A rental firm hires out palletizing robots to packing halls that need one for a season. Its customers stack cartons by hand and can't justify a fixed cell. The firm needs a collaborative palletizing station: a robot arm with its controls, delivered whole, set between two pallets and working the same day. Drivers in a hurry move it, strangers run it, and it comes back scratched. Customers don't allow drilled floors or fences. Their own scanner tells the station when somebody comes near.

The maker is a mid-sized machinery builder with sheet-metal, welding, machining and assembly shops. It has regular suppliers of castings, forgings, mouldings, extrusions, drives, electronics and coatings.

| Need | Target or limit |
|---|---|
| Output | 150 stations a year |
| Build cost | USD 32,000 at most |
| Payload | 30 kg, gripper included |
| Tool interface | ISO 9409-1-80-6-M8; the firm's gripper is 600 mm from flange to cups |
| Pallets | one on each side, 1,200 x 800 or 1,200 x 1,000 mm, 144 mm high |
| Cartons | from 400 x 300 x 200 mm |
| Stack | 2,000 mm above the floor |
| Rate | 6 cartons a minute with nobody near |
| Speed with people near | 250 mm/s, monitored; ISO 10218-1 |
| Floor space without pallets | 2,100 x 1,800 mm |
| Height when travelling | 2,600 mm |
| Mass | 750 kg |
| Handling | forklift, forks 1,500 x 150 x 50 mm |
| Standing | on dry concrete, no anchors |
| Supply | 220 V single phase, 4.5 kW; air at 0.6 MPa |
| Surroundings | carton dust and splashes, IP54 |

**Design reasoning**

**The two corners that set the reach**

The far carton of a 1,200 x 1,000 pallet decides the arm. The base is 840 wide and the pallet stands 20 mm clear of it, so that carton's centre lies 1,290 mm to the side of the arm's turning axis and 445 mm along, a radius of 1,365 mm. On the first layer its top is at 344 mm; on the last it is at 2,000 mm.

I choose an upper arm of 770 and a forearm of 642 mm, 1,412 stretched. The wrist adds 168 mm outward and stands 173 mm aside. At that corner the wrist's first axis must therefore lie 1,186 mm out from the shoulder, which leaves √(1,412² - 1,185.6²) = 767 mm up or down. The flange hangs 119 mm below that axis, with the 600 mm gripper under it. The bottom carton wants the shoulder below 1,830 mm and the top one wants it above 1,952. No fixed height does both.

An arm 63 mm longer on a fixed column would just touch both corners with 100 mm of approach. It would be dead straight at each, where the elbow has no hold on radial motion. I put the arm on a lift of 600 mm instead. The shoulder then stands at 1,753 mm when down, which also keeps the travelling height low.

**Holding 30 kg at arm's length**

At full stretch the payload loads the shoulder with 30 x 9.81 x 1.58 = 465 N m. With the arm's own weight I estimate 1,040 N m. A size 40 strain wave reducer peaks at 802 N m, so J1 and J2 get hollow cycloidal reducers: 9 N m x 160 x 0.85 = 1,220 N m, rated 1,200.

The elbow carries 30 x 9.81 x 0.81 = 238 N m of payload, about 410 in all. There the size 40 does: 5 x 120 x 0.8 = 480 N m. The wrist's first axis sees 49 N m of payload, about 73 in all, against 1.2 x 100 x 0.73 = 87.6 N m from a size 25.

One joint size throughout would simplify spares, but large joints in the wrist would load J2, which has little left. Three sizes cover six joints, and J4 to J6 share one cartridge. Each cartridge holds motor, reducer, brake and heat sink, and goes into its housing from the front. The drive board follows from behind, so at J2 to J6 a failed board is reached under a cap with four screws.

The upper arm is 6061 tube, 134 outside and 112 inside. At J2's peak of 2,000 N m its weakest section, the Ø130 spigot with eight M6 holes, sees about 24 MPa, or some 72 at the holes' edges; fatigue there is still to be worked out.

**A lift that takes the moment, not just the weight**

The lift carries about 255 kg, or 2.5 kN, but the arm's moment is the harder load. A telescopic column would take it on short overlapping guides. I use a 160 x 160 x 5 column on four size 30 rail blocks, 285 mm apart in height, on a welded tower. The moment costs each block about 1,040 / 0.285 / 2 = 1.8 kN. J1's brake twists the column at 1,510,000 / (2 x 155² x 5) = 6 MPa.

A 32 x 10 ball screw stands inside the column, directly under the arm. The 3.2 N m servo drives it through a 2:1 belt: 2π x 6.4 x 0.85 / 0.010 = 3.4 kN. The load drives back with 2,500 x 0.010 x 0.9 / 2π = 3.6 N m. A 12 N m brake sits on the screw itself, so a broken belt can't drop the arm.

The seats for rails, blocks and nut are machined after welding. Peel shims under the drive's posts then square the screw to the rails.

**Standing without anchors, travelling on forks**

With the arm out sideways, its 102 kg including payload acts about 1.04 m from J1. The tipping line through the pads lies 0.58 m out. That gives some 460 N m overturning against about 3,000 from the rest of the station.

Slewing is closer. With J2's 16 N m brake, J1 could hold 16 x 160 = 2,560 N m, and with the reducer's losses 2,560 / 0.85 = 3,010. Six rubber pads at a mean radius of 0.84 m resist 600 x 9.81 x 0.6 x 0.84 = 2,970 N m. That is too little, so J1's brake has fewer springs, for 8 N m or 1,510 at the output, and its drive is limited to 1,500. J1 stops later for it, so its stopping distance has to be measured for the scanner. The crossbar, 1,620 long, spreads two of these pads and stops the pallets.

The base is three 70 x 110 tubes under a 10 mm deck, with two fork pockets between them. Ribs close round each fork in windows of 220 x 70 mm. The last ribs stand 1,408 mm in, beyond the estimated mass centre at 1,110, so 1,500 mm forks carry the station without tipping it. The isolator's knob stands 40 mm out at the fork end, where a driver in a hurry could smash this mains switch. Two steel blocks over the pockets stand 60 mm out and stop the truck first; the forks still reach 1,440 mm in.

**A cabinet for strangers' hands**

The controls stand in front of the lift. The cabinet is only 450 mm wide, well inside the 840 mm base, so a pallet pushed in too far strikes the base and not a door. Foam seals behind doors and panels, filter mats in the grilles and a bellows round the lift are to keep out dust and splashes. Walls are 2 mm sheet, and doors are 1.5 mm pans that lift off their pins once the clips are pulled. The four side doors are one part, so one spare replaces any of them.

The arm runs on 48 V from a 3 kW supply. With 1 kW for the lift and 480 W at 24 V, this makes 4.5 kW.

The customer's scanner goes to a safety relay, and a separate monitor reads all axes and trips above 250 mm/s when people are near. Eight spring-applied brakes close when their 24 V is cut.

**Cost and 150 a year**

The cost limit rules out dies for the arm housings. They are sand-cast in A356 round one core each, with 7 mm walls, 1.2° draft and 2.5 mm of stock on machined faces. The two last wrist joints use the same casting. Base, tower and cabinet are sawn or laser-cut steel, which needs no dies. The caps do get moulds, kept to a straight pull without slides, because a white moulding needs no paint to chip.

**Cables through everything that turns**

Power, signals and air rise through a drag chain of 150 mm radius, 8.8 times the 17 mm power cable. Two plugs on the pedestal let the arm be exchanged. From there the lines run through hollow shafts; only the stretch from shoulder to upper arm is outside, in a 30 mm conduit.

**Building it and getting back in**

Base, tower, column and cabinet are welded and coated first. The lift and the backplate with its devices are bolted to the deck, then the cabinet is lowered over them with the bellows on its roof. The mounting plate and the screw's brake follow, the arm is hoisted on, and then the doors are hung. In service the column rests on its buffers while the screw's brake comes out through the right lift door; the belt then drops off.

**Check against the brief**

- Output: nothing here needs more than casting patterns, simple moulds and extrusion dies; the shop's capacity for 150 a year is to be checked.
- Payload: joint ratings cover the estimated static loads with the gripper hanging straight down; J2 uses 87%. To be tested.
- Pallets, cartons and stack: met at the far corners; the near ones are to be tested. In its usual pose the wrist would touch the cabinet at one near corner of the first layer, so there the arm must reach over from its other side, on a path yet to be worked out. At the far corner the cups get down to 272 mm where 344 is needed. At the top, with 100 mm of approach, the arm reaches 1,331 mm where 1,186 is needed. Both are taken at the limit switches.
- Tool interface: met, six M8 threads on an 80 mm circle round a 50 mm recess.
- Rate: to be tested. Two turns of 110° at 80°/s with half-second ramps take 3.8 s of the 10 s.
- Reduced speed and ISO 10218-1: monitor provided; to be tested on site, once the stop chain's performance level has been calculated.
- Floor space: met, 1,900 x 1,620 mm of 2,100 x 1,800 with the stop blocks that guard the isolator knob.
- Travelling height: met, about 2,350 mm of 2,600 with the lift down and the elbow bent.
- Mass: about 600 kg estimated; to be weighed.
- Forks: met by the rib windows, 220 x 70 mm for forks of 150 x 50; balance to be tested.
- Standing: with 8 N m at J1 the pads resist nearly twice the brake's torque on dry concrete, 2,970 N m against 1,510; to be tested.
- Supply: the outputs alone add up to 4.5 kW, so with losses the limit holds only while they don't all run in full. The lift never does for long: 2.5 kN at 0.1 m/s takes 2.5 x 0.1 / 0.85 = 0.3 kW, which makes (3 + 0.3 + 0.48) / 0.9 = 4.2 kW at 90% efficiency. That efficiency is a guess, so the draw is to be tested, and the arm's power capped if it's over. Air at 0.6 MPa has its inlet and regulator; whether the 6 mm hose feeds the gripper's ejector needs a flow sum.
- IP54: not met as drawn. The deck's cable bush leaves a 20 mm hole round two 4 mm leads and must become a sealed gland; the joint between cabinet and deck needs a seal, which isn't in the model yet. Then to be tested.
- Cost: not costed, so USD 32,000 isn't shown until suppliers' quotes are added up. Sand castings, shared joints, steelwork without dies and the common side door serve it.

The weak spots are my own trades. The lift moves at only 100 mm/s, so the controller moves it between layers. A dusty or wet floor eats the slewing margin. Evenly loaded, the pads need a friction of 1,510 / (600 x 9.81 x 0.84) = 0.31; this stays open until it's measured on such floors, and if they give less, J1 needs a weaker brake and a lower drive limit. At full reach the controller limits J1's acceleration to 160°/s², the half-second ramp counted above, to spare the elbow's output bearing. A stop by J1's brake is harder, and has to be checked against that bearing's moment rating. A pallet truck can't carry the station. The thick bolting rims of the large castings may hide shrinkage, so the first ones are to be cut open or X-rayed.

design.py (build123d, millimetres) builds the pieces and their assembly, and ends with product, the parts list, where each made piece names the folder of its shop programs. Its other words: bodies: what moves as one, the first standing still; joins: how the copies of a body hold; joints: a tree, each at 0 in the pose drawn; stops: copies that meet at the end of a range; couples: gears, screws, belts and cables; cables: drawn only; order: each copy with the way it comes from, and how far; show: about six seconds of the product at work; slings: cloth or cord fast to two bodies; yearly: how many are made in a year; spec: the ratings, loads, sizes and flows of such a product; drives: what moves each axis; tools: tool points with their payload. Part 1 of 5:

FILE: design.py
"""Collaborative palletizing station: a six-axis arm on a lifting column in a control cabinet."""

import math
from collections import defaultdict
from contextlib import contextmanager
from types import SimpleNamespace as Sizes

from build123d import *


# ---------------------------------------------------------------- base
BASE_W, BASE_L, BASE_D = 840, 1720, 120
FLOOR_PAD, FLOOR_PAD_T, FLOOR_PAD_Y, FLOOR_PAD_X = (60, 150), 4, (90, 1346), 720  # rubber, so that a stop of J1 doesn't slew the station
BASE_H, BASE_MID = FLOOR_PAD_T + BASE_D, FLOOR_PAD_T + BASE_D / 2
DECK_RIB_H, DECK_RIB_T, DECK_RIB_Y = 104, 8, (420, 1284, 1408)  # the last two back the tower and lie beyond the mass centre
FORK_WINDOW, FORK_WINDOW_R = (220, 70), 8  # each rib closes round a fork of 1500 mm or longer
DECK_T, FORK_PLATE_T, FORK_H = 10, 6, 90
FORK_STOP = (150, 20, 60)  # stands further out than the isolator's knob, so that the truck's forks meet it first
SPINE_W, SPINE_WALL, SPINE_R = 70, 4, 5
FORK_W = (BASE_W - 3 * SPINE_W) / 2
CROSSBAR_L, CROSSBAR_WALL, CROSSBAR_R = 1620, 5, 8
CROSSBAR_Y = BASE_L + BASE_D / 2
END_CAP_T, END_CAP_SUNK = 4, 6
SENSOR_X, SENSOR_WINDOW, SENSOR_WINDOW_R, SENSOR_SCREW = 536, (100, 68), 6, (65, 13)
SENSOR_WAY = (-120, 1640)
BASE_GLAND_Y, BASE_GLAND_PITCH = 1748, 32

# ---------------------------------------------------------------- cabinet
CABINET_W, FRONT_Y, REAR_Y, ROOF_Z = 450, 25, 1685, 1170
SLOPE_RUN, SLOPE_DROP = 350, 135
SLOPE = math.degrees(math.atan2(SLOPE_DROP, SLOPE_RUN))
SHELL_T, SHELL_R = 2, 3
SHELL_SEAM_Y, SHELL_SEAM = 610, 1  # between the console's shell and the lift's
INNER_W = CABINET_W - 2 * SHELL_T
ANGLE_W, ANGLE_T, FLOOR_ANGLE_L = 30, 3, 1600
FLOOR_SCREW_Y = (110, 740, 970, 1600)
UPRIGHT_Y, CONSOLE_UPRIGHT_Y, UPRIGHT_L = (675, 1160), 543, 1012  # behind the hinges and the mullions
STAY_Y, STAY_Z, ROOF_STRAP_L, WALL_STRAP_L = 560, 1000, INNER_W - 8, 1008
ROOF_OPENING, ROOF_OPENING_Y = (280, 436), 1236
LEAF_T, LEAF_R, LEAF_OUT, LEAF_GAP, LEAF_Z0, LEAF_Z1 = 1.5, 2, 25, 3, 130, 1086
LEAF_CORNER = 12  # the rounded door corners are folded as short facets
LEAF_CUT = (225, 86)
SEAL_LIP, GASKET, GASKET_Z, FLANGE_GAP = (10, 16.5), (6, 10), 14.5, 0.5
CLAMP, CLAMP_WALL = (28, 12, 28), 2
HINGE_PIN, HINGE_T, HINGE_EYE, HINGE_ARM, HINGE_LEG, HINGE_PITCH = (9, 17), 8, 5.5, 4.5, (27, 41), 640
HINGE_TAB, HINGE_PLAY, DOOR_SWING = 8, 0.2, 101.5
HINGE_PIN_D, HINGE_PIN_L, CLIP_AT, CLIP = 6, 20, 16.3, (11, 5, 0.7, 4.1)  # DIN 6799 clip: outside, groove, thickness, gap
TONGUE_L, TONGUE_W, TONGUE_T, TONGUE_SQUARE = 34, 18, 3, 8
TONGUE_RAMP, TONGUE_RAMP_ANGLE = 2.2, 25  # draws the door on to its seal
PANEL_SPACER = (14, 8)
PANEL_HOLE, PANEL_NOTCH = 22.3, (3.2, 24.1)  # IEC 60947-5-1 operator hole; width of its key notch, and height over both
LOCK_FLATS, ISOLATOR_PLATE, ISOLATOR_PITCH, ISOLATOR_FLANGE = 20, 64, 48, 3  # flats and screws keep locks and isolator from turning
GRILLE, GRILLE_CUTOUT, LOUVRES, LOUVRE_PITCH, FILTER_MAT, FAN_PITCH = 150, 125, 11, 11, (121, 8), 105
HANDLE, HANDLE_CUTOUT = (34, 94), (28, 88)
SCREEN, SCREEN_CUTOUT, SCREEN_AT, SCREEN_SCREWS = (310, 230), (276, 196), 232, (294, 150)
CONSOLE_ROW, BUTTON_PITCH, DOOR_ROW_Z = 60, 52, 897
LAMP_X, LAMP_Y, LAMP_PCD = 138, 510, 66
GLAND_PITCH, GLAND_Z = 46, 211
NAME_PLATE, NAME_PLATE_SCREWS = (90, 86), (75, 72)

# Doors and panels: x runs from the hinge edge; "margins" is the frame that shows round the opening at that edge and the far one.
SIDE_DOOR = Sizes(w=485, top=LEAF_Z1, up=1, cut=None, margins=(52, 28), locks=[(433, 246), (433, 970)], handles=[(433, 608)], grilles=[], screws=[])
CONSOLE_DOOR = Sizes(w=525, top=LEAF_Z1, up=1, cut="far", margins=(52, 28), locks=[(473, 290), (473, 875)], handles=[(473, 590)], grilles=[(143, 960)], screws=[])
FRONT_DOOR = Sizes(w=414, top=1018, up=-1, cut=None, margins=(52, 46), locks=[(344, 338), (344, 801)], handles=[(336, 571)], grilles=[(207, 268)], screws=[])
SIDE_PANEL = Sizes(w=525, top=LEAF_Z1, up=1, cut="near", margins=(55, 55), locks=[], handles=[], grilles=[(382, 305), (382, 960)], screws=[(x, z) for x in (30, 495) for z in (172, 965)])
REAR_PANEL = Sizes(w=414, top=LEAF_Z1, up=1, cut=None, margins=(58, 58), locks=[], handles=[], grilles=[], screws=[(x, z) for x in (33, 381) for z in (168, 1044)])
CONSOLE_LEAF_Y, SIDE_DOOR_Y = 50, (645, 1675)
DOOR_ROW_X, ISOLATOR_AT, NAME_PLATE_AT, EARTH_BAR_Z, EARTH_BAR_PITCH = 112, (118, 744), (125, 589), 365, 80

# ---------------------------------------------------------------- electrical backplate
BACKPLATE_X, BACKPLATE_Y, BACKPLATE_W, BACKPLATE_T, BACKPLATE_FOOT = 90, 850, 720, 2.5, 45
BACKPLATE_FOOT_U = (60, 360, 660)
RAIL_L, RAIL_Z, DUCT_L, DUCT_Z, ROW_U, RISER_U = 480, (590, 370), 660, (700, 480), (450, 360), 190
RESISTOR = (40, 190, 25)
SCREWED_DEVICES = {  # along the plate, height, (width, height, depth)
    "Arm supply": (560, 865, (278, 178, 64)), "Robot controller": (300, 865, (180, 160, 70)), "Lift drive": (150, 865, (70, 170, 180)),
    "Braking resistor": (85, 865, RESISTOR), "Bus resistor": (35, 865, RESISTOR), "Mains filter": (120, 590, (60, 110, 50)), "Air unit": (110, 320, (130, 150, 75))}
CLIPPED_DEVICES = {  # places along the plate, rail, (width, height, depth)
    "Breaker": ([232], 0, (36, 84, 70)), "Bus breaker": ([270], 0, (36, 84, 70)), "Contactor": ([319, 377], 0, (55, 122, 120)), "Safety relay": ([432], 0, (45, 100, 112)),
    "Motion monitor": ([468], 0, (22.5, 100, 112)), "Controller module": ([545], 0, (125, 100, 75)), "Control supply": ([650], 0, (70, 130, 125)),
    "Terminal strip": ([288, 504], 1, (156, 56, 46)), "Battery": ([396], 1, (54, 124, 112)), "Field terminals": ([636], 1, (100, 84, 60))}
FIELD_WAYS, FIELD_PITCH = 12, 8

# ---------------------------------------------------------------- lift
ARM_Y, STROKE = 1145, 600
PLATE, PLATE_Y, PLATE_Z, PLATE_T = (404, 574), 1215, 1251, 20
COLUMN, TUBE_WALL, TUBE_R = 160, 5, 10
NUT_PLATE_Z, NUT_PLATE_T, NUT_VENT, TOP_FLANGE, TOP_FLANGE_T, TOP_PITCH = 315, 20, (24, 96), 220, 15, 190
SEAT_STOCK, SKIM, TOP_BOSS, NUT_SPOT = 3, 1, 128, 82  # the seats of the weldments are cut after welding
CARRIAGE, CARRIAGE_T, CARRIAGE_Z, BLOCK_Z = (296, 400), 15, 350, (215, 500)  # the lower blocks' screws pass over and under the drive plate
CARRIAGE_WINDOW, CARRIAGE_WINDOW_Y, TOP_HOLE = (100, 180), 60, 110
GUIDE_X, GUIDE_L, GUIDE_PITCH, GUIDE_W, GUIDE_H = 115, 1000, 80, 28, 26  # size 30 profile rail, ISO 12090
BLOCK, BLOCK_H, BLOCK_HOLES = (60, 97), 45, 40
PAD_W, PAD_T, GUIDE_Z = 40, 15, 650
PAD_Y = ARM_Y + COLUMN / 2 + CARRIAGE_T + BLOCK_H
TOWER, TOWER_TOP, TOWER_CAP_T = (300, 100), 1160, 10
TOWER_Y = PAD_Y + PAD_T + TOWER[1] / 2
FOOT, FOOT_T, FOOT_Y, FOOT_SCREW_X, FOOT_SCREW_PITCH = (380, 248), 16, 1346, 172, 62
FOOT_FRONT, FOOT_WINDOW, FOOT_WINDOW_Y, FOOT_VENT = 868, (170, 300), 1055, (240, 50)  # the foot runs on under the lift's drive; the screw's brake is lowered into its window
TOWER_CAP, TOWER_CAP_Y = (272, 172), 1314
BUFFER_PITCH, BUFFER_Y, BUFFER_D, BUFFER_H, BUFFER_STUD = 40, 1240, 25, 10, 10
DRIVE_PLATE, DRIVE_PLATE_Y, DRIVE_PLATE_Z, DRIVE_PLATE_T, DRIVE_POSTS = (260, 310), 1050, 208, 15, (220, 260)
DRIVE_POST, POST_SHIM, POST_HOLE, POST_WASHER = (25, 11), 1, 13.5, (20, 10.5, 2)  # peeled shims square the drive to the rails, and wide holes let it find the screw
SUPPORT_D, SUPPORT_SPIGOT, SUPPORT_FLANGE, SUPPORT_FLANGE_T, SUPPORT_PCD, SUPPORT_SUNK = 63, 30, (98, 79), 27, 80, 13  # FK25 bearing unit
SUPPORT_COLLARS, SUPPORT_THREAD, SUPPORT_NUT, RISER_PILOT = (1, 2), (25, 1.5), (35, 43, 16), (68, 4)  # its collars stand out below and above; its lock nut: flats, corners, height
SCREW_D, SCREW_LEAD, SCREW_TOP = 32, 10, 1020
NUT_D, NUT_PCD, NUT_FLANGE, NUT_FLANGE_T, NUT_TURNS = 50, 65, (80, 62), 14, (45, 90, 135, 225, 270, 315)  # DIN 69051-5, hole pattern 1
SCREW_BRAKE, SCREW_BRAKE_PCD, SCREW_BRAKE_DISC, SCREW_BRAKE_HUB = (104, 23), 92, 80, (30, 18)  # the hub is a hexagon: flats and length
CARRIER_D, CARRIER_HOLE, CARRIER_EAR, CARRIER_T, CARRIER_Z, CARRIER_PITCH, BRAKE_POST = 110, 40, 20, 6, 174, 180, (16, 7)
SERVO_Y, SERVO_PILOT, SERVO_PCD, SERVO_SLOT = 956, 70, 90, 12  # 80 mm servo flange
BELT_PITCH, BELT_W, PULLEY_TEETH, PULLEY_Z, PULLEY_H = 5, 15, (24, 48), 183, 21
PULLEY_BORES, KEY_OUT, END_WASHER, END_GAP, END_SCREW = (19, 20), 2.5, (28, 3), 0.5, (6, 16)
SWITCH_Z, SWITCH_REACH, SWITCH_CRANK = (180, 1120), 88, 25  # the brackets are cranked toward the stroke's ends, so each switch trips 5 before its buffers
SWITCH_BRACKET, SWITCH_EDGE = (28, 6), 13  # width and thickness; from a hole's middle to the bracket's end
CHAIN, CHAIN_X, CHAIN_Y, CHAIN_Z = 40, 110, 1428, (1070, 480, 860)  # heights of the moving end, the bend's centre and the fixed end
CHAIN_R, CHAIN_LINES = 150, (17, 7, 6)  # power cable, signal cable and air hose; the bend is 8.8 diameters of the thickest
CHAIN_TONGUE, CHAIN_SCREW_Z, CHAIN_SCREW_PITCH = (34, 32, 4), 20, 22
CHAIN_BRACKET, CHAIN_BRACKET_SCREW_X, HANGER_T, HANGER_FLANGE = (140, 30), (20, 55), 4, 36
CABLE_HOLE, CABLE_SLOT, CABLE_SLOT_R, BELLOWS_FOLDS, BELLOWS_DEPTH = 130, (120, 40), 15, 11, 46
ENTRY, ENTRY_T, ENTRY_PITCH, ENTRY_SPREAD = (150, 60), 12, 136, 4  # split cable entry over the slot

# ---------------------------------------------------------------- arm
UPPER_ARM, FOREARM = 770, 642
UPPER_ARM_RISE, FOREARM_RISE = 37.5, -44.5
SEAM, WALL, RIM = 3, 7, 12
CAP_T, CAP_WALL, CAP_SCREW_IN, CAP_SUNK = 14, 3, 6.5, 5
CAP_GASKET, FIN_GASKET, BOX_GASKET = (2, 1.4), (0.5, 0.4), (1, 0.8)  # thickness, free and squeezed
GASKET_BAND, SEAL_RIB, CAP_STUB = (3.5, 13), (9, 10.5), 7.6  # edges of a cap's gasket and of the rib that presses it, from the outside
BACK_RIM = 5  # on a flat back, rim, ribs and gasket lie so much further in, under the fin cover's groove
STOCK, DRAFT = 2.5, 1.2
CLAMP_POCKET = (16, 4, 6)  # cast into the seats for the mill's clamps: width, reach and depth
LEAD_IN, PLAY, GLUE, TIGHT = 0.8, 0.06, 0.06, 0.02
BOND, SHAFT_FLAT, RING_T, RING_SCREW = 0.1, 1.5, 6, (3, 5)
WAVE_HUB, WAVE_WEB, WAVE_SCREW = 10, 3, (3, 8)  # a wave generator's web is screwed to its shaft's end
SNUG, BEARING_W, LIP_W, SHIELD_T, SHIELD_RIM, SHIELD_LIP, SHIELD_PRESS, END_FLOAT, O_RING = 0.01, 7, 4, 14, 7, (1, 2.5), 0.07, 0.05, 2
SHIELD_GAP = 0.2  # the reducer seats on the sleeve, and stands so far off the end shield
SINK_T, SINK_LAP, GAP_PAD_T, SPACER, SPACER_STUD, BOARD_T, CABLE_PLATE_T = 10, 10, 3, 15, 10, 2, 8
MOTOR_RING_AT, OUTPUT_RING_AT, TUBE_FLAT, TUBE_HEAD, TUBE_NUT, TUBE_THREAD = 2, 5, 0.6, (6, 2), (5, 4), (1, 6.5)
BOARD_AT = SINK_T + GAP_PAD_T

# Drive electronics and hollow shafts come in two sizes
# tube: outside and bore; bearings and lip seals: bore and outside; gap_pad: width, depth and distance from the axis; sockets: their places on the board's rear side
LARGE = Sizes(name="Large", tube=(32, 26), shaft_bore=35, bearing=(45, 58), front_bearing=(50, 65), tube_bearing=(30, 42), shaft_seal=(50, 58),
              ring_d=62, pcd=100, brake_m=5, lead_d=12, board_d=140, gap_pad=(44, 15, 42),
              sockets={"motor": (0, -56.5), "brake": (-56, 20), "bus in": (36.5, 29), "bus out": (52.5, 15), "wrist feed": (20, 58), "lines in": (-20, 59), "lines out": (-20, 52)})
SMALL = Sizes(name="Small", tube=(21, 17), shaft_bore=22, bearing=(30, 42), front_bearing=(35, 47), tube_bearing=(20, 32), shaft_seal=(35, 42),
              ring_d=40, pcd=60, brake_m=3, lead_d=8, board_d=100, gap_pad=(40, 12, 30),
              sockets={"motor": (0, -42), "brake": (-42.5, 12.5), "bus in": (18.5, 36.5), "bus out": (33.5, 23.5), "lines in": (-16, 40), "lines out": (-16, 33.5)})
POWER_PITCH, POWER_PEG, POWER_SOCKETS = 5.7, (5.17, 3.18, 3), {"motor": (6, 0), "bus in": (4, 90), "bus out": (4, 90)}  # Mega-Fit headers of the large board: pins in a row, turn

# Joint cartridges: depths are measured inward from the housing's front face; bolt circles are (diameter, count, thread, screw length); the tube's seal is (bore, outside, width)
MAIN = Sizes(name="Main", rear=LARGE, ratio=160, mouth=215, hub=195, seal_w=10, out_d=132, out_z=12, out_bolts=(104, 8, 12, 40), dowel=8, nose_d=172, case_d=210, case_z=(36, 66), case_bolts=(192, 12, 10, 60),
             pilot_d=146, pilot_z=92, seat_z=(76, 98), sleeve_d=156, stator=(142, 88), stator_z=(108, 168), bottom_z=(174, 190), brake=(136, 34), brake_screw=50, sink_bore=148, rim_bolts=(168, 8, 10, 35), rim_bore=128, rim_t=37,
             tube_seal=(32, 42, LIP_W), seal_name="Large tube seal")
ELBOW = Sizes(name="Elbow", rear=LARGE, ratio=120, mouth=166, hub=150, seal_w=8, out_d=98, out_z=10, out_bolts=(72, 6, 10, 35), dowel=6, nose_d=128, case_d=160, case_z=(32, 54), case_bolts=(146, 8, 8, 45),
              pilot_d=118, pilot_z=74, seat_z=(62, 80), sleeve_d=126, stator=(115, 72), stator_z=(90, 132), bottom_z=(138, 152), brake=(116, 28), brake_screw=45, sink_bore=120, rim_bolts=(128, 8, 8, 30), rim_bore=100, rim_t=30,
              tube_seal=(32, 50, 7), seal_name="Elbow tube seal")
WRIST = Sizes(name="Wrist", rear=SMALL, ratio=100, mouth=112, hub=100, seal_w=7, out_d=64, out_z=8, out_bolts=(48, 6, 6, 20), dowel=4, nose_d=84, case_d=108, case_z=(22, 34), case_bolts=(98, 8, 5, 30),
              pilot_d=78, pilot_z=50, seat_z=(40, 52), sleeve_d=84, stator=(76, 48), stator_z=(70, 100), bottom_z=(106, 118), brake=(72, 22), brake_screw=35, sink_bore=78,
              tube_seal=(21, 35, 7), seal_name="Small tube seal")
REGISTER = 3  # depth of the recess that centres an output flange on its reducer

# Necks: outside, bore, depth of the bore, distance of the mouth from the barrel's axis, chamfer, radial screws (from the mouth, count, thread, length)
SHOULDER_NECK = Sizes(d=240, bore=MAIN.rim_bore, depth=MAIN.rim_t, out=140, edge=0, screws=None)
ROOT_NECK = Sizes(d=186, bore=130, depth=45, out=155, edge=10, screws=(21, 8, 6, 40))
ELBOW_NECK = Sizes(d=162, bore=130, depth=44, out=128, edge=8, screws=(21, 8, 6, 25))
FOREARM_NECK = Sizes(d=156, bore=118, depth=42, out=125, edge=10, screws=(20, 8, 6, 30))
WRIST_NECK = Sizes(d=128, bore=110, depth=18, out=87, edge=0, screws=(9, 6, 5, 16))
# Flat backs: distance from the axis, half width, length of the ramp, fin cover, window behind it, grooves between the fins
ELBOW_BACK = Sizes(out=120, half=66, ramp=55, cover=(190, 106), window=(130, 72), ribs=13)
WRIST_BACK = Sizes(out=86, half=52, ramp=55, cover=(140, 78), window=(90, 48), ribs=9)
FIN_T, FIN_BASE, FIN_LAND, BACK_WALL, BACK_CORNER, WINDOW_R = 6.5, 2.5, 12, 14, 12, 12
SHOULDER = Sizes(d=244, length=290, neck_at=165, neck=SHOULDER_NECK, back=None, holds=MAIN, on=None)
UPPER_ROOT = Sizes(d=244, length=224, neck_at=102, neck=ROOT_NECK, back=None, holds=None, on=MAIN)
ELBOW_HOUSING = Sizes(d=186, length=250, neck_at=165, neck=ELBOW_NECK, back=ELBOW_BACK, holds=ELBOW, on=None)
FOREARM_ROOT = Sizes(d=186, length=209, neck_at=127, neck=FOREARM_NECK, back=None, holds=None, on=ELBOW)
PITCH_HOUSING = Sizes(d=136, length=196, neck_at=108, neck=WRIST_NECK, back=WRIST_BACK, holds=WRIST, on=None)
WRIST_HOUSING = Sizes(d=136, length=204, neck_at=78, neck=WRIST_NECK, back=WRIST_BACK, holds=WRIST, on=None)
UPPER_TUBE = Sizes(span=UPPER_ARM, d=(134, 134), bore=112, necks=(ROOT_NECK, ELBOW_NECK))
FORE_TUBE = Sizes(span=FOREARM, d=(122, 114), bore=95, necks=(FOREARM_NECK, WRIST_NECK))
CONDUIT_AT, CONDUIT_FACE = 132, 64
PEDESTAL_H, PEDESTAL_D, PEDESTAL_WALL, PEDESTAL_FOOT, PEDESTAL_FOOT_T, PEDESTAL_PITCH, PEDESTAL_SEAT = 359, (244, 292), 8, 324, 29, 270, 20
BOX_OUT, BOX_W, BOX_TOP, BOX_WINDOW, BOX_PLATE, BOX_PLATE_T, BOX_SCREWS = 227, 200, 108, (150, 190), (196, 240), 3, (176, 220)
PLUG_PITCH, PLUG_DOWN, PLUG_CUTOUT, PLUG_SCREWS = 70, 36, (35, 86), (32, 103)  # size 16 B heavy-duty connector
LUG_Z, LUG_OUT, LUG_SCREW_PITCH, PAD_Z, SIDE_HOLE = 78, 135, 44, 172, (45, 92)  # the hole in the cone: turn from the box, and depth under the top
ACCESS_D = 20  # in the shoulder's crown, over the screws of J1's flange
TOOL_D, TOOL_T = 134, 38
TOOL_PCD, TOOL_RECESS, TOOL_THREAD, TOOL_DOWEL = 80, (50, 6), (8, 13), (8, 10)  # ISO 9409-1-80-6-M8, with blind holes
TOOL_WELL, PORT_PITCH, PORT_Z, PORT_SPOT, PORT_WAY = (44, 30), 20, 26, (18, 2.5), 7  # air and signals leave at the flange's side
SOCKET_THREAD, UNION_THREAD = (10, 1, 7), (11, 0.75, 15)  # diameter, pitch and length
UNION_ENDS, UNION_GRIP = (-18, 10), 13  # the air union's two collets, and how deep each takes its hose

# ---------------------------------------------------------------- threads and screws
PITCH = {3: 0.5, 4: 0.7, 5: 0.8, 6: 1, 8: 1.25, 10: 1.5, 12: 1.75, 16: 2}
CLEARANCE = {3: 3.4, 4: 4.5, 5: 5.5, 6: 6.6, 8: 9, 10: 11, 12: 13.5, 16: 17.5}
HEAD = {3: 5.5, 4: 7, 5: 8.5, 6: 10, 8: 13, 10: 16, 12: 18, 16: 24}
KEY = {3: 2.5, 4: 3, 5: 4, 6: 5, 8: 6, 10: 8, 12: 10, 16: 14}
CLINCH = {4: (5.4, 7.9, 2), 6: (8.7, 11, 4)}  # hole, body and height of a clinch nut
BUTTON_HEAD = {3: 5.7, 4: 7.6, 5: 9.5, 6: 10.5}
SUNK_HEAD = 2.24

UP, DOWN = (Align.CENTER, Align.CENTER, Align.MIN), (Align.CENTER, Align.CENTER, Align.MAX)
HERE, FLIP, CUT = Location(), Rot(180, 0, 0), Mode.SUBTRACT
HOLES, PROFILES = [], []  # the drilled holes and turned outlines of the pieces built so far


# ================================================================ places and features
def frame(origin, z, x):
    return Location(Plane(origin, x_dir=x, z_dir=z))


def each(at, places):
    return [at * place for place in places]


def moved(places, by):
    return [place * by for place in places]


def within(at, places):
    return each(at.inverse(), places)


def circle_of(pcd, count, z=0, start=0, facing=HERE):
    return [Rot(0, 0, start + 360 * k / count) * Pos(pcd / 2, 0, z) * facing for k in range(count)]


def corners_of(x, y, z=0, facing=HERE):
    return [Pos(i * x / 2, j * y / 2, z) * facing for i in (-1, 1) for j in (-1, 1)]


def row_of(pitch, count):
    return [pitch * (k - (count - 1) / 2) for k in range(count)]


def radial(d, count, z):
    return circle_of(d, count, z, 180 / count, Rot(0, 90, 0))


def inset(outline, by):
    """An anticlockwise outline with each edge moved inward."""
    lines = []
    for k, (a, b) in enumerate(zip(outline, outline[1:] + outline[:1])):
        normal = Vector(a[1] - b[1], b[0] - a[0]).normalized()
        lines.append((normal.X, normal.Y, normal.dot(Vector(a)) + (by[k] if isinstance(by, list) else by)))
    return [((p[2] * q[1] - q[2] * p[1]) / (p[0] * q[1] - q[0] * p[1]), (p[0] * q[2] - q[0] * p[2]) / (p[0] * q[1] - q[0] * p[1])) for p, q in zip(lines[-1:] + lines, lines)]


def polygon(points, plane=Plane.XY, radius=0):
    with BuildSketch(plane) as sketch:
        Polygon(*points, align=None)
        if radius:
            fillet(sketch.vertices(), radius)
    return sketch.sketch


def oblong(w, h, radius=0, at=HERE):
    return polygon([(-w / 2, -h / 2), (w / 2, -h / 2), (w / 2, h / 2), (-w / 2, h / 2)], Plane(at), radius)


def slab(w, h, z0, z1, radius=0, at=HERE, mode=Mode.ADD):
    extrude(oblong(w, h, radius, at * Pos(0, 0, z0)), z1 - z0, dir=Plane(at).z_dir, mode=mode)


def disc(d, z0, z1, places=(HERE,), mode=Mode.ADD):
    with Locations(*moved(places, Pos(0, 0, min(z0, z1)))):
        Cylinder(d / 2, abs(z1 - z0), align=UP, mode=mode)


def hexagon(flats, z0, z1, mode=Mode.ADD, at=HERE):
    with BuildSketch(Plane(at).offset(z0)) as sketch:
        RegularPolygon(flats / 2, 6, major_radius=False)
    extrude(sketch.sketch, z1 - z0, mode=mode)


def turned(steps, at=HERE, mode=Mode.ADD):
    """Revolves an outline of (diameter, z) or (diameter, z, chamfer) corners."""
    corners, points = [Vector(s[0] / 2, s[1]) for s in steps], []
    for k, (step, p) in enumerate(zip(steps, corners)):
        sides = (corners[k - 1], corners[(k + 1) % len(steps)])
        points += [p + (q - p).normalized() * step[2] for q in sides] if len(step) > 2 else [p]
    PROFILES.append([(p.X, p.Y) for p in points])
    revolve(polygon(PROFILES[-1], Plane(at * Rot(90, 0, 0))), Axis(Plane(at).origin, Plane(at).z_dir), mode=mode)


def ring(outer, inner, z0, z1):
    turned([(inner, z0), (outer, z0), (outer, z1), (inner, z1)])


def drilled(places, d, depth, through=True, **how):
    HOLES.extend(dict(at=place, d=d, depth=depth, through=through, **how) for place in places)
    disc(d, -depth, 0.5, places, CUT)


def reamed(places, d, depth, through=True):
    drilled(places, d, depth, through, ream=True)


def tapped(places, m, depth, through=True, pitch=None):
    pitch = pitch or PITCH[m]
    drilled(places, m, depth, through, pitch=pitch)
    if not through:
        disc(m - pitch, -depth - 2 * pitch, 0, places, CUT)


def counterbored(places, m, depth, sunk):
    drilled(places, CLEARANCE[m], depth, counterbore=(HEAD[m] + 2, sunk))
    disc(HEAD[m] + 2, -sunk, 0.5, places, CUT)


def countersunk(places, m, depth):
    drilled(places, CLEARANCE[m], depth, countersink=SUNK_HEAD * m)
    with Locations(*moved(places, Pos(0, 0, 1) * Rot(0, 0, 45))):
        Cone(m / 2, SUNK_HEAD * m / 2 + 1, (SUNK_HEAD - 1) * m / 2 + 1, align=DOWN, mode=CUT)


def keyed_hole(at, depth):
    """An operator's hole with its notch."""
    width, height = PANEL_NOTCH
    disc(PANEL_HOLE, -depth, 0, [at], CUT)
    slab(width, height - PANEL_HOLE / 2, -depth, 0, at=at * Pos(0, (height - PANEL_HOLE / 2) / 2), mode=CUT)


def double_d(d, flats, z0, z1, at=HERE, mode=Mode.ADD):
    with BuildSketch(Plane(at).offset(z0)) as sketch:
        Circle(d / 2)
        Rectangle(d, flats, mode=Mode.INTERSECT)
    extrude(sketch.sketch, z1 - z0, dir=Plane(at).z_dir, mode=mode)


def box_tube(w, h, wall, radius, length):
    slab(w, h, 0, length, radius)
    slab(w - 2 * wall, h - 2 * wall, 0, length, radius - wall, mode=CUT)


def flange(a, b, z, thickness, radius, depth):
    """A flange folded down from the edge a-b of a sheet whose top lies at z, depth deep overall."""
    along, outer = (Vector(b) - Vector(a)).normalized(), radius + thickness
    with BuildSketch(Plane(Vector(*a, z - outer) + along * FLANGE_GAP, x_dir=(along.Y, -along.X, 0), z_dir=-along)) as section:
        Circle(outer)
        Circle(radius, mode=CUT)
        Rectangle(outer, outer, align=Align.MIN, mode=Mode.INTERSECT)
        with Locations((radius, 0)):
            Rectangle(thickness, depth - outer, align=(Align.MIN, Align.MAX))
    extrude(section.sketch, (Vector(b) - Vector(a)).length - 2 * FLANGE_GAP, dir=along)


# ---------------------------------------------------------------- where things stand
def leaf_frame(leaf, x, y, out, across):
    return frame((x, y, (LEAF_Z0 + leaf.top) / 2), out, across)


def on_leaf(leaf, spots):
    return [Pos(x, leaf.up * (z - (LEAF_Z0 + leaf.top) / 2), LEAF_OUT) * Rot(0, 0, 90 - 90 * leaf.up) for x, z in spots]


def knuckles_of(at):
    return [at * Pos(0, y, 0) * Rot(90, 0, 0) for y in row_of(HINGE_PITCH, 2)]


def pin_in(knuckle):
    """The foot of a hinge pin, x toward the door's hinged edge."""
    return frame((knuckle * Pos(*HINGE_PIN)).position - Vector(0, 0, 1.5 * HINGE_T), (0, 0, 1), -Plane(knuckle).x_dir)


def posts_of(at):
    """Each knuckle rests on a post below it."""
    return [Pos(0, 0, -HINGE_T) * knuckle for knuckle in knuckles_of(at)]


SIDE_DOORS = [leaf_frame(SIDE_DOOR, side * CABINET_W / 2, y, (side, 0, 0), (0, way, 0)) for side in (1, -1) for y, way in zip(SIDE_DOOR_Y, (1, -1))]
CONSOLE_DOOR_AT = leaf_frame(CONSOLE_DOOR, -CABINET_W / 2, CONSOLE_LEAF_Y + CONSOLE_DOOR.w, (-1, 0, 0), (0, -1, 0))
SIDE_PANEL_AT = leaf_frame(SIDE_PANEL, CABINET_W / 2, CONSOLE_LEAF_Y, (1, 0, 0), (0, 1, 0))
FRONT_DOOR_AT = leaf_frame(FRONT_DOOR, FRONT_DOOR.w / 2, FRONT_Y, (0, -1, 0), (-1, 0, 0))
REAR_PANEL_AT = leaf_frame(REAR_PANEL, REAR_PANEL.w / 2, REAR_Y, (0, 1, 0), (-1, 0, 0))
RIGHT_FRAME_AT, LEFT_FRAME_AT = (frame((x, FRONT_Y, BASE_H), (1, 0, 0), (0, 1, 0)) for x in (INNER_W / 2, -CABINET_W / 2))
ROOF_AT = Pos(0, SHELL_SEAM_Y + SHELL_SEAM / 2, ROOF_Z)
HOOD_AT, REAR_FRAME_AT = Pos(0, FRONT_Y, BASE_H), frame((0, REAR_Y - SHELL_T, BASE_H), (0, 1, 0), (-1, 0, 0))
CONSOLE = Pos(0, FRONT_Y, ROOF_Z - SLOPE_DROP) * Rot(SLOPE, 0, 0)
SCREEN_PLACE = CONSOLE * Pos(0, SCREEN_AT, 0)
CONSOLE_BUTTONS = [CONSOLE * Pos(x, CONSOLE_ROW, 0) for x in row_of(BUTTON_PITCH, 5)]
LAMPS = [Pos(x, LAMP_Y, ROOF_Z) for x in (-LAMP_X, LAMP_X)]
DOOR_ROW = on_leaf(FRONT_DOOR, [(DOOR_ROW_X + k * BUTTON_PITCH, DOOR_ROW_Z) for k in range(5)])
ISOLATOR, NAME_PLATE_PLACE = on_leaf(FRONT_DOOR, [ISOLATOR_AT, NAME_PLATE_AT])
ISOLATOR_SCREWS = corners_of(ISOLATOR_PITCH, ISOLATOR_PITCH)
REAR_GLANDS = on_leaf(REAR_PANEL, [(REAR_PANEL.w / 2 + x, GLAND_Z) for x in row_of(GLAND_PITCH, 5)])
EARTH_BAR, = on_leaf(REAR_PANEL, [(REAR_PANEL.w / 2, EARTH_BAR_Z)])
EARTH_SCREWS = [Pos(0, y, 0) for y in row_of(EARTH_BAR_PITCH, 2)]
FAN_SCREWS = corners_of(FAN_PITCH, FAN_PITCH)[::3]

DECK_AT = Pos(0, (FORK_PLATE_T + BASE_L) / 2, BASE_H)
CROSSBAR_AT = frame((-CROSSBAR_L / 2, CROSSBAR_Y, BASE_MID), (1, 0, 0), (0, 1, 0))
SENSORS = [frame((side * SENSOR_X, BASE_L, BASE_MID), (0, -1, 0), (side, 0, 0)) for side in (1, -1)]
SENSOR_SCREWS = [Pos(-SENSOR_SCREW[0], side * SENSOR_SCREW[1], 0) for side in (1, -1)]
BASE_GLANDS = [Pos(x, BASE_GLAND_Y, BASE_H) for x in row_of(BASE_GLAND_PITCH, 3)]
FLOOR_ANGLES = [frame((side * INNER_W / 2, (FRONT_Y + REAR_Y) / 2 + side * FLOOR_ANGLE_L / 2, BASE_H), (0, side, 0), (-side, 0, 0)) * Pos(0, 0, -FLOOR_ANGLE_L) for side in (1, -1)]
FLOOR_SCREWS = [Pos(side * (INNER_W / 2 - 18), y, BASE_H) for side in (1, -1) for y in FLOOR_SCREW_Y]
UPRIGHTS = {side: [frame((side * INNER_W / 2, y + side * ANGLE_W / 2, BASE_H + ANGLE_W), (0, 0, 1), (-side, 0, 0)) for y in ys] for side, ys in ((1, UPRIGHT_Y), (-1, (CONSOLE_UPRIGHT_Y, *UPRIGHT_Y)))}
SENSOR_HOLES = [Pos(*SENSOR_WAY, BASE_H), frame((SENSOR_WAY[0], BASE_L, BASE_MID), (0, -1, 0), (1, 0, 0))]
STAY_AT = frame((-INNER_W / 2, STAY_Y, STAY_Z), (1, 0, 0), (0, 1, 0))
STAY_SCREW = Pos(BACKPLATE_X + 28, STAY_Y + 18, STAY_Z) * FLIP

BACKPLATE_AT = frame((BACKPLATE_X, BACKPLATE_Y, 0), (-1, 0, 0), (0, -1, 0))
DOOR_INSIDE = FRONT_Y - LEAF_OUT + LEAF_T
PLATE_STUD, DOOR_STUD = BACKPLATE_AT * Pos(440, 190), frame((134, DOOR_INSIDE, 950), (0, 1, 0), (0, 0, -1))
DECK_STUD, WALL_STUD = frame((-60, 420, BASE_H), (0, 0, 1), (0, 1, 0)), frame((-INNER_W / 2, 577, 180), (1, 0, 0), (0, 0, 1))
LOOM_CLAMPS = [frame((115, BACKPLATE_Y - BACKPLATE_W, 300), (0, -1, 0), (1, 0, 0)), frame((128, DOOR_INSIDE, 800), (0, 1, 0), (1, 0, 0))]
BACKPLATE_SCREWS = [Pos(BACKPLATE_X + 28, BACKPLATE_Y - u, BASE_H) for u in BACKPLATE_FOOT_U]
DIN_RAILS, DUCTS = [Pos(ROW_U[0], z, 0) for z in RAIL_Z], [Pos(ROW_U[1], z, 0) for z in DUCT_Z]
RAIL_SCREWS, DUCT_SCREWS = ([Pos(u, 0, 0) for u in row_of(length - 24, 2)] for length in (RAIL_L, DUCT_L))


def device_screws(size):
    return corners_of(size[0] - 16, size[1] + 12)[::3]


BACKPLATE_NUTS = [screw for rows, screws in ((DIN_RAILS, RAIL_SCREWS), (DUCTS, DUCT_SCREWS)) for row in rows for screw in each(row, screws)] + [
    screw for u, z, size in SCREWED_DEVICES.values() for screw in each(Pos(u, z), device_screws(size))]

FOOT_AT, TOWER_AT, TOWER_CAP_AT = Pos(0, FOOT_Y, BASE_H), Pos(0, TOWER_Y, BASE_H + FOOT_T), Pos(0, TOWER_CAP_Y, TOWER_TOP)
FOOT_SCREWS = [Pos(side * FOOT_SCREW_X, y, FOOT_T) for side in (1, -1) for y in row_of(FOOT_SCREW_PITCH, 4)]
FOOT_FRONT_SCREWS = [Pos(x, FOOT_FRONT + 14 - FOOT_Y, FOOT_T) for x in row_of(DRIVE_POSTS[0], 2)]
DRIVE_POST_SEATS = each(Pos(0, DRIVE_PLATE_Y, BASE_H + FOOT_T), corners_of(*DRIVE_POSTS))
CARRIER_AT, CARRIER_SCREWS = Pos(0, ARM_Y, CARRIER_Z), [Pos(x, 0, CARRIER_T) for x in row_of(CARRIER_PITCH, 2)]
SCREW_BRAKE_AT, SCREW_BRAKE_SCREWS = CARRIER_AT * FLIP, circle_of(SCREW_BRAKE_PCD, 3, 0, 90, FLIP)
OVER_BRAKE = each(SCREW_BRAKE_AT, moved(SCREW_BRAKE_SCREWS, Pos(0, 0, CARRIER_T)))
GUIDES = [frame((side * GUIDE_X, PAD_Y, GUIDE_Z), (0, -1, 0), (1, 0, 0)) for side in (1, -1)]
GUIDE_SCREWS = [Pos(0, y, 0) for y in row_of(GUIDE_PITCH, 13)]
BLOCKS = [guide * Pos(0, z - GUIDE_Z, BLOCK_H) for guide in GUIDES for z in BLOCK_Z]
BLOCK_SCREWS = [place for block in BLOCKS for place in each(block, corners_of(BLOCK_HOLES, BLOCK_HOLES, CARRIAGE_T))]
CARRIAGE_AT = frame((0, ARM_Y + COLUMN / 2, CARRIAGE_Z), (0, -1, 0), (1, 0, 0))
LOW_BUFFERS = [Pos(x, BUFFER_Y, BASE_H + FOOT_T) for x in row_of(BUFFER_PITCH, 4)]
HIGH_BUFFERS = [Pos(x, BUFFER_Y, TOWER_TOP) * FLIP for x in row_of(BUFFER_PITCH, 4)]
SWITCH_BRACKETS = [frame((TOWER[0] / 2, TOWER_Y - 30, z), (1, 0, 0), (0, 1, 0)) for z in SWITCH_Z]
SWITCHES = [bracket * Pos(-SWITCH_REACH, side * SWITCH_CRANK, SWITCH_BRACKET[1]) for bracket, side in zip(SWITCH_BRACKETS, (-1, 1))]
BRACKET_SCREWS = [Pos(x, 0, 0) for x in (0, 40)]
MOVING_END, FIXED_END = Pos(CHAIN_X, CHAIN_Y, CHAIN_Z[0]), Pos(CHAIN_X - 2 * CHAIN_R, CHAIN_Y, CHAIN_Z[2])
CHAIN_END_SCREWS = [frame((x, CHAIN_TONGUE[2] - CHAIN / 2, CHAIN_SCREW_Z), (0, 1, 0), (1, 0, 0)) for x in row_of(CHAIN_SCREW_PITCH, 2)]
CHAIN_BRACKET_T = CHAIN_Y - CHAIN / 2 - TOWER_Y - TOWER[1] / 2
CHAIN_BRACKET_AT = FIXED_END * frame(((CHAIN_BRACKET[0] - CHAIN) / 2, -CHAIN / 2 - CHAIN_BRACKET_T, CHAIN_SCREW_Z), (0, 1, 0), (1, 0, 0))
CHAIN_BRACKET_SCREWS = [Pos(x, 0, 0) for x in CHAIN_BRACKET_SCREW_X]
HANGER_AT, HANGER_H = MOVING_END * Pos(0, -CHAIN / 2 - HANGER_T), PLATE_Z - PLATE_T - CHAIN_Z[0]
HANGER_SCREWS = [Pos(x, HANGER_T + CHAIN / 2, HANGER_H) * FLIP for x in row_of(CHAIN_SCREW_PITCH, 2)]
ENTRY_AT, ENTRY_SCREWS = Pos(0, CHAIN_Y, PLATE_Z), [Pos(x, 0, 0) for x in row_of(ENTRY_PITCH, 2)]
ENTRY_X = PLUG_PITCH / 2, -PLUG_PITCH / 2 - ENTRY_SPREAD, -PLUG_PITCH / 2 + ENTRY_SPREAD  # each line passes under its plug
DRIVE_PLATE_AT = Pos(0, DRIVE_PLATE_Y, DRIVE_PLATE_Z + DRIVE_PLATE_T)
RISER_AT, SERVO_AT = (Pos(0, y, DRIVE_PLATE_Z + DRIVE_PLATE_T) for y in (ARM_Y, SERVO_Y))
SUPPORT_AT, SUPPORT_SCREWS = RISER_AT * Pos(0, 0, SUPPORT_SPIGOT), circle_of(SUPPORT_PCD, 4, 0, 45)
NUT_AT, NUT_SCREWS = Pos(0, ARM_Y, NUT_PLATE_Z), [Rot(0, 0, turn) * Pos(NUT_PCD / 2, 0) * FLIP for turn in NUT_TURNS]
TOP_SCREWS = [Pos(x, y, 0) for x in row_of(TOP_PITCH / 2, 3) for y in row_of(TOP_PITCH / 2, 3) if x or y]
PLATE_AT, ARM_SEAT = Pos(0, PLATE_Y, PLATE_Z), Pos(0, ARM_Y, PLATE_Z)
COLLAR_SCREWS = [Rot(0, 0, turn) * Pos(PLATE[k] / 2, y, -PLATE_T / 2 - 2) * Rot(0, 90, 0) for k, turns, ys in ((0, (0, 180), row_of(124, 5)), (1, (90, 270), row_of(160, 3))) for turn in turns for y in ys]
BELLOWS_SCREWS = [Pos(x, y, ROOF_Z - PLATE_Z) * FLIP for x in (-180, 180) for y in row_of(240, 3)]


def neck_of(h):
    """The mouth of a housing's neck, z pointing out of it."""
    return frame((h.neck.out, 0, -h.neck_at), (1, 0, 0), (0, 0, 1))


def cover_of(h):
    """The floor of the groove that takes a fin cover, at the housing's rear face."""
    return frame((FIN_T - h.back.out, 0, -h.length), (-1, 0, 0), (0, 0, 1))


def tube_length(t):
    return t.span - t.necks[0].out - t.necks[1].out


# Each joint's frame lies in its housing's front face: z toward the output, x along the neck.
ACROSS_SEAM = Pos(0, 0, SEAM) * FLIP
J1 = ARM_SEAT * Pos(0, 0, PEDESTAL_H) * Rot(0, 0, 90)
J1_OUT = J1 * Rot(0, 0, 90)
J2 = J1_OUT * ACROSS_SEAM * neck_of(SHOULDER).inverse()
J2_OUT = J2 * Rot(0, 0, -90 - UPPER_ARM_RISE)
UPPER_ROOT_AT = J2_OUT * ACROSS_SEAM
UPPER_TUBE_AT = UPPER_ROOT_AT * neck_of(UPPER_ROOT)
J3 = UPPER_TUBE_AT * Pos(0, 0, tube_length(UPPER_TUBE)) * FLIP * neck_of(ELBOW_HOUSING).inverse()
J3_OUT = J3 * Rot(0, 0, 180 + FOREARM_RISE - UPPER_ARM_RISE)
FOREARM_ROOT_AT = J3_OUT * ACROSS_SEAM
FORE_TUBE_AT = FOREARM_ROOT_AT * neck_of(FOREARM_ROOT)
J4 = FORE_TUBE_AT * Pos(0, 0, tube_length(FORE_TUBE)) * FLIP * neck_of(PITCH_HOUSING).inverse()
J4_OUT = J4 * Rot(0, 0, 180 + FOREARM_RISE)
J5 = J4_OUT * ACROSS_SEAM * neck_of(WRIST_HOUSING).inverse()
J5_OUT = J5 * Rot(0, 0, 90)
J6 = J5_OUT * ACROSS_SEAM * neck_of(WRIST_HOUSING).inverse()
TOOL_AT = J6 * Pos(0, 0, SEAM)
BOX_FACE = frame((BOX_OUT, 0, -BOX_TOP - 5 - BOX_PLATE[1] / 2), (1, 0, 0), (0, 1, 0))
BOX_SEAT = BOX_FACE * Pos(0, 0, BOX_GASKET[1])
BOX_PLATE_SCREWS = [Pos(x, y, 0) for x in row_of(BOX_SCREWS[0] / 2, 3) for y in row_of(BOX_SCREWS[1] / 2, 3) if x or y]
PLUGS = [Pos(x, -PLUG_DOWN, BOX_PLATE_T) for x in row_of(PLUG_PITCH, 2)]
PLUG_NUTS = [screw for plug in PLUGS for screw in each(plug, corners_of(*PLUG_SCREWS))]
PEDESTAL_DOWELS = [Pos(-90, y, 0) for y in (-140, 140)]
LUG_SCREWS = [Rot(0, 0, turn) * Pos(LUG_OUT, y, -LUG_Z) * Rot(0, 90, 0) for turn in (90, 270) for y in row_of(LUG_SCREW_PITCH, 2)]

CONDUIT_END = Pos(0, 0, CONDUIT_AT) * Rot(0, 90, 0) * Pos(0, 0, CONDUIT_FACE)
SHOULDER_CROWN = J1_OUT * Pos(0, 0, SEAM + SHOULDER_NECK.out + SHOULDER.d / 2)
ACCESS_HOLES = [Pos(place.position) for place in circle_of(*MAIN.out_bolts[:2], 0, 180 / MAIN.out_bolts[1])]
ACCESS_ROWS = dict(zip(("Inner access plug", "Outer access plug"), sorted({round(abs(hole.position.Y), 3) for hole in ACCESS_HOLES})))
TOOL_PORTS = [frame((PORT_SPOT[1] - TOOL_D / 2, y, PORT_Z), (-1, 0, 0), (0, 1, 0)) for y in row_of(PORT_PITCH, 2)]


# ================================================================ base
def make_deck():
    with BuildPart() as deck:
        slab(BASE_W, BASE_L - FORK_PLATE_T, -DECK_T, 0)
        tapped(within(DECK_AT, [FOOT_AT * Pos(screw.position.X, screw.position.Y) for screw in FOOT_SCREWS + FOOT_FRONT_SCREWS]), 10, DECK_T)
        tapped(within(DECK_AT, FLOOR_SCREWS + BACKPLATE_SCREWS), 8, DECK_T)
        drilled(within(DECK_AT, SENSOR_HOLES[:1]), 24, DECK_T)
    return deck.part


def make_fork_plate():
    with BuildPart() as plate:
        slab(BASE_W, BASE_D, 0, FORK_PLATE_T, at=Pos(0, BASE_D / 2))
        for side in (1, -1):
            slab(FORK_W, 2 * FORK_H, 0, FORK_PLATE_T, 3, Pos(side * (BASE_W - SPINE_W) / 4, 0), CUT)
    return plate.part


def make_fork_stop():
    with BuildPart() as stop:
        slab(*FORK_STOP[:2], 0, FORK_STOP[2])
    return stop.part


def make_spine_tube():
    with BuildPart() as tube:
        box_tube(SPINE_W, BASE_D - DECK_T, SPINE_WALL, SPINE_R, BASE_L - FORK_PLATE_T)
    return tube.part


def make_deck_rib():
    """The window's top is level with that of the opening in the fork plate."""
    with BuildPart() as rib:
        slab(FORK_W, DECK_RIB_H, -DECK_RIB_T / 2, DECK_RIB_T / 2, at=Pos(0, BASE_D - DECK_T - DECK_RIB_H / 2))
        slab(*FORK_WINDOW, -DECK_RIB_T / 2, DECK_RIB_T / 2, FORK_WINDOW_R, Pos(0, FORK_H - FORK_WINDOW[1] / 2), CUT)
    return rib.part


def make_crossbar():
    with BuildPart() as bar:
        box_tube(BASE_D, BASE_D, CROSSBAR_WALL, CROSSBAR_R, CROSSBAR_L)
        for sensor in within(CROSSBAR_AT, SENSORS):
            slab(*SENSOR_WINDOW, -CROSSBAR_WALL, 0, SENSOR_WINDOW_R, sensor, CUT)
            tapped(each(sensor, SENSOR_SCREWS), 5, CROSSBAR_WALL)
        tapped(within(CROSSBAR_AT, BASE_GLANDS), 16, CROSSBAR_WALL, pitch=1.5)
        drilled(within(CROSSBAR_AT, SENSOR_HOLES[1:]), 24, CROSSBAR_WALL)
    return bar.part


def make_crossbar_cap():
    side = BASE_D - 2 * CROSSBAR_WALL
    with BuildPart() as cap:
        slab(side, side, 0, END_CAP_T, 4)
        disc(18, 0, END_CAP_T, mode=CUT)
    return cap.part


# ================================================================ cabinet
def leaf_outline(leaf):
    top, w = (leaf.top - LEAF_Z0) / 2, leaf.w
    far = [(w, top - LEAF_CUT[1]), (w - LEAF_CUT[0], top)] if leaf.cut == "far" else [(w, top)]
    near = [(LEAF_CUT[0], top), (0, top - LEAF_CUT[1])] if leaf.cut == "near" else [(0, top)]
    return [(0, -top), (w, -top), *far, *near]


def leaf_opening(leaf, grown=0):
    outline = leaf_outline(leaf)
    margins = [leaf.margins[a[0] > 0] if a[0] == b[0] else SIDE_DOOR.margins[1] for a, b in zip(outline, outline[1:] + outline[:1])]
    return inset(outline, [margin - grown for margin in margins])


def cut_opening(leaf, leaf_at, wall_at):
    """The opening behind a door or panel, with slots for a door's hinge posts or holes for a panel's clinch nuts."""
    at = wall_at.inverse() * leaf_at
    extrude(polygon(leaf_opening(leaf), Plane(at), 8), 2 * SHELL_T, both=True, mode=CUT)
    for post in within(wall_at, posts_of(leaf_at)) if leaf.locks else []:
        slab(HINGE_TAB + 0.2, HINGE_T + 0.2, -SHELL_T, 0, at=post * Pos(sum(HINGE_LEG) / 2, 0) * Rot(-90, 0, 0), mode=CUT)
    if leaf.screws:
        disc(CLINCH[6][0], -LEAF_OUT - SHELL_T, -LEAF_OUT, each(at, on_leaf(leaf, leaf.screws)), CUT)


def make_lift_frame(at, doors):
    start, end, height = SHELL_SEAM_Y + SHELL_SEAM / 2 - FRONT_Y, REAR_Y - FRONT_Y, ROOF_Z - BASE_H
    with BuildPart() as side:
        extrude(polygon([(start, 0), (end, 0), (end, height), (start, height)], radius=1), SHELL_T)
        for door in doors:
            cut_opening(SIDE_DOOR, door, at)
    return side.part


def make_console_frame(at, leaf, leaf_at):
    length, height = SHELL_SEAM_Y - SHELL_SEAM / 2 - FRONT_Y, ROOF_Z - BASE_H
    with BuildPart() as side:
        with BuildSketch():
            Polygon((0, 0), (length, 0), (length, height), (SLOPE_RUN, height), (0, height - SLOPE_DROP), align=None)
            fillet(vertices().filter_by(lambda v: v.X < length - 1), SHELL_R)
        extrude(amount=SHELL_T)
        cut_opening(leaf, leaf_at, at)
    return side.part


def make_right_frame():
    return make_lift_frame(RIGHT_FRAME_AT, SIDE_DOORS[:2])


def make_left_frame():
    return make_lift_frame(LEFT_FRAME_AT, SIDE_DOORS[2:])


def make_right_console_frame():
    return make_console_frame(RIGHT_FRAME_AT, SIDE_PANEL, SIDE_PANEL_AT)


def make_left_console_frame():
    return make_console_frame(LEFT_FRAME_AT, CONSOLE_DOOR, CONSOLE_DOOR_AT)


def make_hood():
    """Front wall, console and the roof up to the seam, folded from one sheet."""
    length, height = SHELL_SEAM_Y - SHELL_SEAM / 2 - FRONT_Y, ROOF_Z - BASE_H
    outside = [(length, 0), (length, height), (SLOPE_RUN, height), (0, height - SLOPE_DROP), (0, 0)]
    with BuildPart() as hood:
        for outline, radius, mode in ((outside, SHELL_R + SHELL_T, Mode.ADD), (inset(outside, [0, SHELL_T, SHELL_T, SHELL_T, 0]), SHELL_R, CUT)):
            with BuildSketch(Plane.YZ) as section:
                Polygon(*outline, align=None)
                fillet(section.vertices().filter_by(lambda v: v.Y > 1 and v.X < length - 1), radius)
            extrude(amount=INNER_W / 2, both=True, mode=mode)
        cut_opening(FRONT_DOOR, FRONT_DOOR_AT, HOOD_AT)
        screen, = within(HOOD_AT, [SCREEN_PLACE])
        slab(*SCREEN_CUTOUT, -2 * SHELL_T, 1, 3, screen, CUT)
        drilled(each(screen, corners_of(*SCREEN_SCREWS)), CLEARANCE[4], SHELL_T)
        release, *buttons = within(HOOD_AT, CONSOLE_BUTTONS)
        keyed_hole(release * Pos(0, 0, 1), 2 * SHELL_T)
        drilled(buttons, PANEL_HOLE, SHELL_T)
        drilled(within(HOOD_AT, LAMPS), 14, SHELL_T)
        drilled([screw for lamp in within(HOOD_AT, LAMPS) for screw in each(lamp, circle_of(LAMP_PCD, 3, start=90))], CLEARANCE[4], SHELL_T)
    return hood.part


def make_roof():
    length = REAR_Y - SHELL_T - ROOF_AT.position.Y
    with BuildPart() as roof:
        slab(INNER_W, length, -SHELL_T, 0, at=Pos(0, length / 2))
        slab(*ROOF_OPENING, -SHELL_T, 0, 10, Pos(0, ROOF_OPENING_Y - ROOF_AT.position.Y), CUT)
        drilled(within(ROOF_AT, moved(each(PLATE_AT, BELLOWS_SCREWS), FLIP)), CLEARANCE[5], SHELL_T)
    return roof.part


def make_strap(length):
    # backs the seam between the two shells
    with BuildPart() as strap:
        slab(ANGLE_W, ANGLE_T, 0, length)
    return strap.part


def make_rear_frame():
    with BuildPart() as rear:
        slab(INNER_W, ROOF_Z - BASE_H, 0, SHELL_T, at=Pos(0, (ROOF_Z - BASE_H) / 2))
        cut_opening(REAR_PANEL, REAR_PANEL_AT, REAR_FRAME_AT)
    return rear.part


def angle_section():
    return [(0, 0), (ANGLE_W, 0), (ANGLE_W, ANGLE_T), (ANGLE_T, ANGLE_T), (ANGLE_T, ANGLE_W), (0, ANGLE_W)]


def make_floor_angle():
    with BuildPart() as angle:
        extrude(polygon(angle_section()), FLOOR_ANGLE_L)
        drilled(within(FLOOR_ANGLES[0], moved(FLOOR_SCREWS[:len(FLOOR_SCREW_Y)], Pos(0, 0, ANGLE_T))), CLEARANCE[8], ANGLE_T)
    return angle.part


def make_cross_stay():
    with BuildPart() as stay:
        extrude(polygon(angle_section()), INNER_W)
        drilled(within(STAY_AT, [STAY_SCREW]), CLINCH[6][0], ANGLE_T)
    return stay.part


def make_upright():
    with BuildPart() as upright:
        extrude(polygon(angle_section()), UPRIGHT_L)
    return upright.part


def leaf_face(leaf):
    corners, outline = [Vector(p) for p in leaf_outline(leaf)], []
    for before, p, after in zip(corners[-1:] + corners, corners, corners[1:] + corners[:1]):
        sharp = (p - before).get_angle(after - p) > 45
        outline += [p + (q - p).normalized() * LEAF_CORNER for q in (before, after)] if sharp else [p]
    return inset([(p.X, p.Y) for p in outline], LEAF_R + LEAF_T)


def make_leaf(leaf):
    """A door or panel: a shallow pan with its cut-outs."""
    face = leaf_face(leaf)
    with BuildPart() as pan:
        extrude(polygon(face, Plane.XY.offset(LEAF_OUT - LEAF_T)), LEAF_T)
        for a, b in zip(face, face[1:] + face[:1]):
            flange(a, b, LEAF_OUT, LEAF_T, LEAF_R, LEAF_OUT - LEAF_GAP)
        for place in on_leaf(leaf, leaf.handles):
            slab(*HANDLE_CUTOUT, -LEAF_T, 0, 1, place, CUT)
        for place in on_leaf(leaf, leaf.grilles):
            slab(GRILLE_CUTOUT, GRILLE_CUTOUT, -LEAF_T, 0, 1, place, CUT)
        for place in on_leaf(leaf, leaf.locks):
            double_d(PANEL_HOLE, LOCK_FLATS + 0.2, -LEAF_T, 0, place, CUT)
        if leaf.screws:
            drilled(on_leaf(leaf, leaf.screws), CLEARANCE[6], LEAF_T)
        if leaf is FRONT_DOOR:
            drilled([*DOOR_ROW, ISOLATOR], PANEL_HOLE, LEAF_T)
            drilled(each(ISOLATOR, ISOLATOR_SCREWS), CLEARANCE[4], LEAF_T)
            drilled(each(NAME_PLATE_PLACE, corners_of(*NAME_PLATE_SCREWS)), CLEARANCE[3], LEAF_T)
        if leaf is REAR_PANEL:
            drilled(REAR_GLANDS, 20.4, LEAF_T)
            drilled(each(EARTH_BAR, EARTH_SCREWS), CLEARANCE[5], LEAF_T)
    return pan.part


def make_side_door():
    return make_leaf(SIDE_DOOR)


def make_console_door():
    return make_leaf(CONSOLE_DOOR)


def make_front_door():
    return make_leaf(FRONT_DOOR)


def make_side_panel():
    return make_leaf(SIDE_PANEL)


def make_rear_panel():
    return make_leaf(REAR_PANEL)


def round_opening(leaf, width, height, z):
    """A closed strip on the middle of the lip that stands round a leaf's opening."""
    with BuildPart() as strip:
        for grown, mode in (((SEAL_LIP[0] + width) / 2, Mode.ADD), ((SEAL_LIP[0] - width) / 2, CUT)):
            extrude(polygon(leaf_opening(leaf, grown), Plane.XY.offset(z), 8 + grown), height, mode=mode)
    return strip.part


def make_seal_lip(leaf):
    return round_opening(leaf, *SEAL_LIP, 0)


def make_gasket(leaf):
    """At its free height of 10; the closed leaf leaves it 7 over the lip."""
    return round_opening(leaf, *GASKET, GASKET_Z)


def make_hinge_post():
    """The concealed hinge's fixed leaf; the door's folded edge swings under its arm and stops there."""
    x, y = HINGE_PIN
    with BuildPart() as post:
        extrude(polygon([(x, y - HINGE_ARM), (HINGE_LEG[0], y - HINGE_ARM), (HINGE_LEG[0], 0), (HINGE_LEG[1], 0), (HINGE_LEG[1], y + HINGE_ARM), (x, y + HINGE_ARM)], Plane.XY.offset(-HINGE_T / 2)), HINGE_T)
        slab(HINGE_TAB, SHELL_T, -HINGE_T / 2, HINGE_T / 2, at=Pos(sum(HINGE_LEG) / 2, -SHELL_T / 2))
        disc(2 * HINGE_EYE, -HINGE_T / 2, HINGE_T / 2, [Pos(x, y)])
        reamed([Pos(x, y, HINGE_T / 2)], HINGE_PIN_D, HINGE_T)
    return post.part
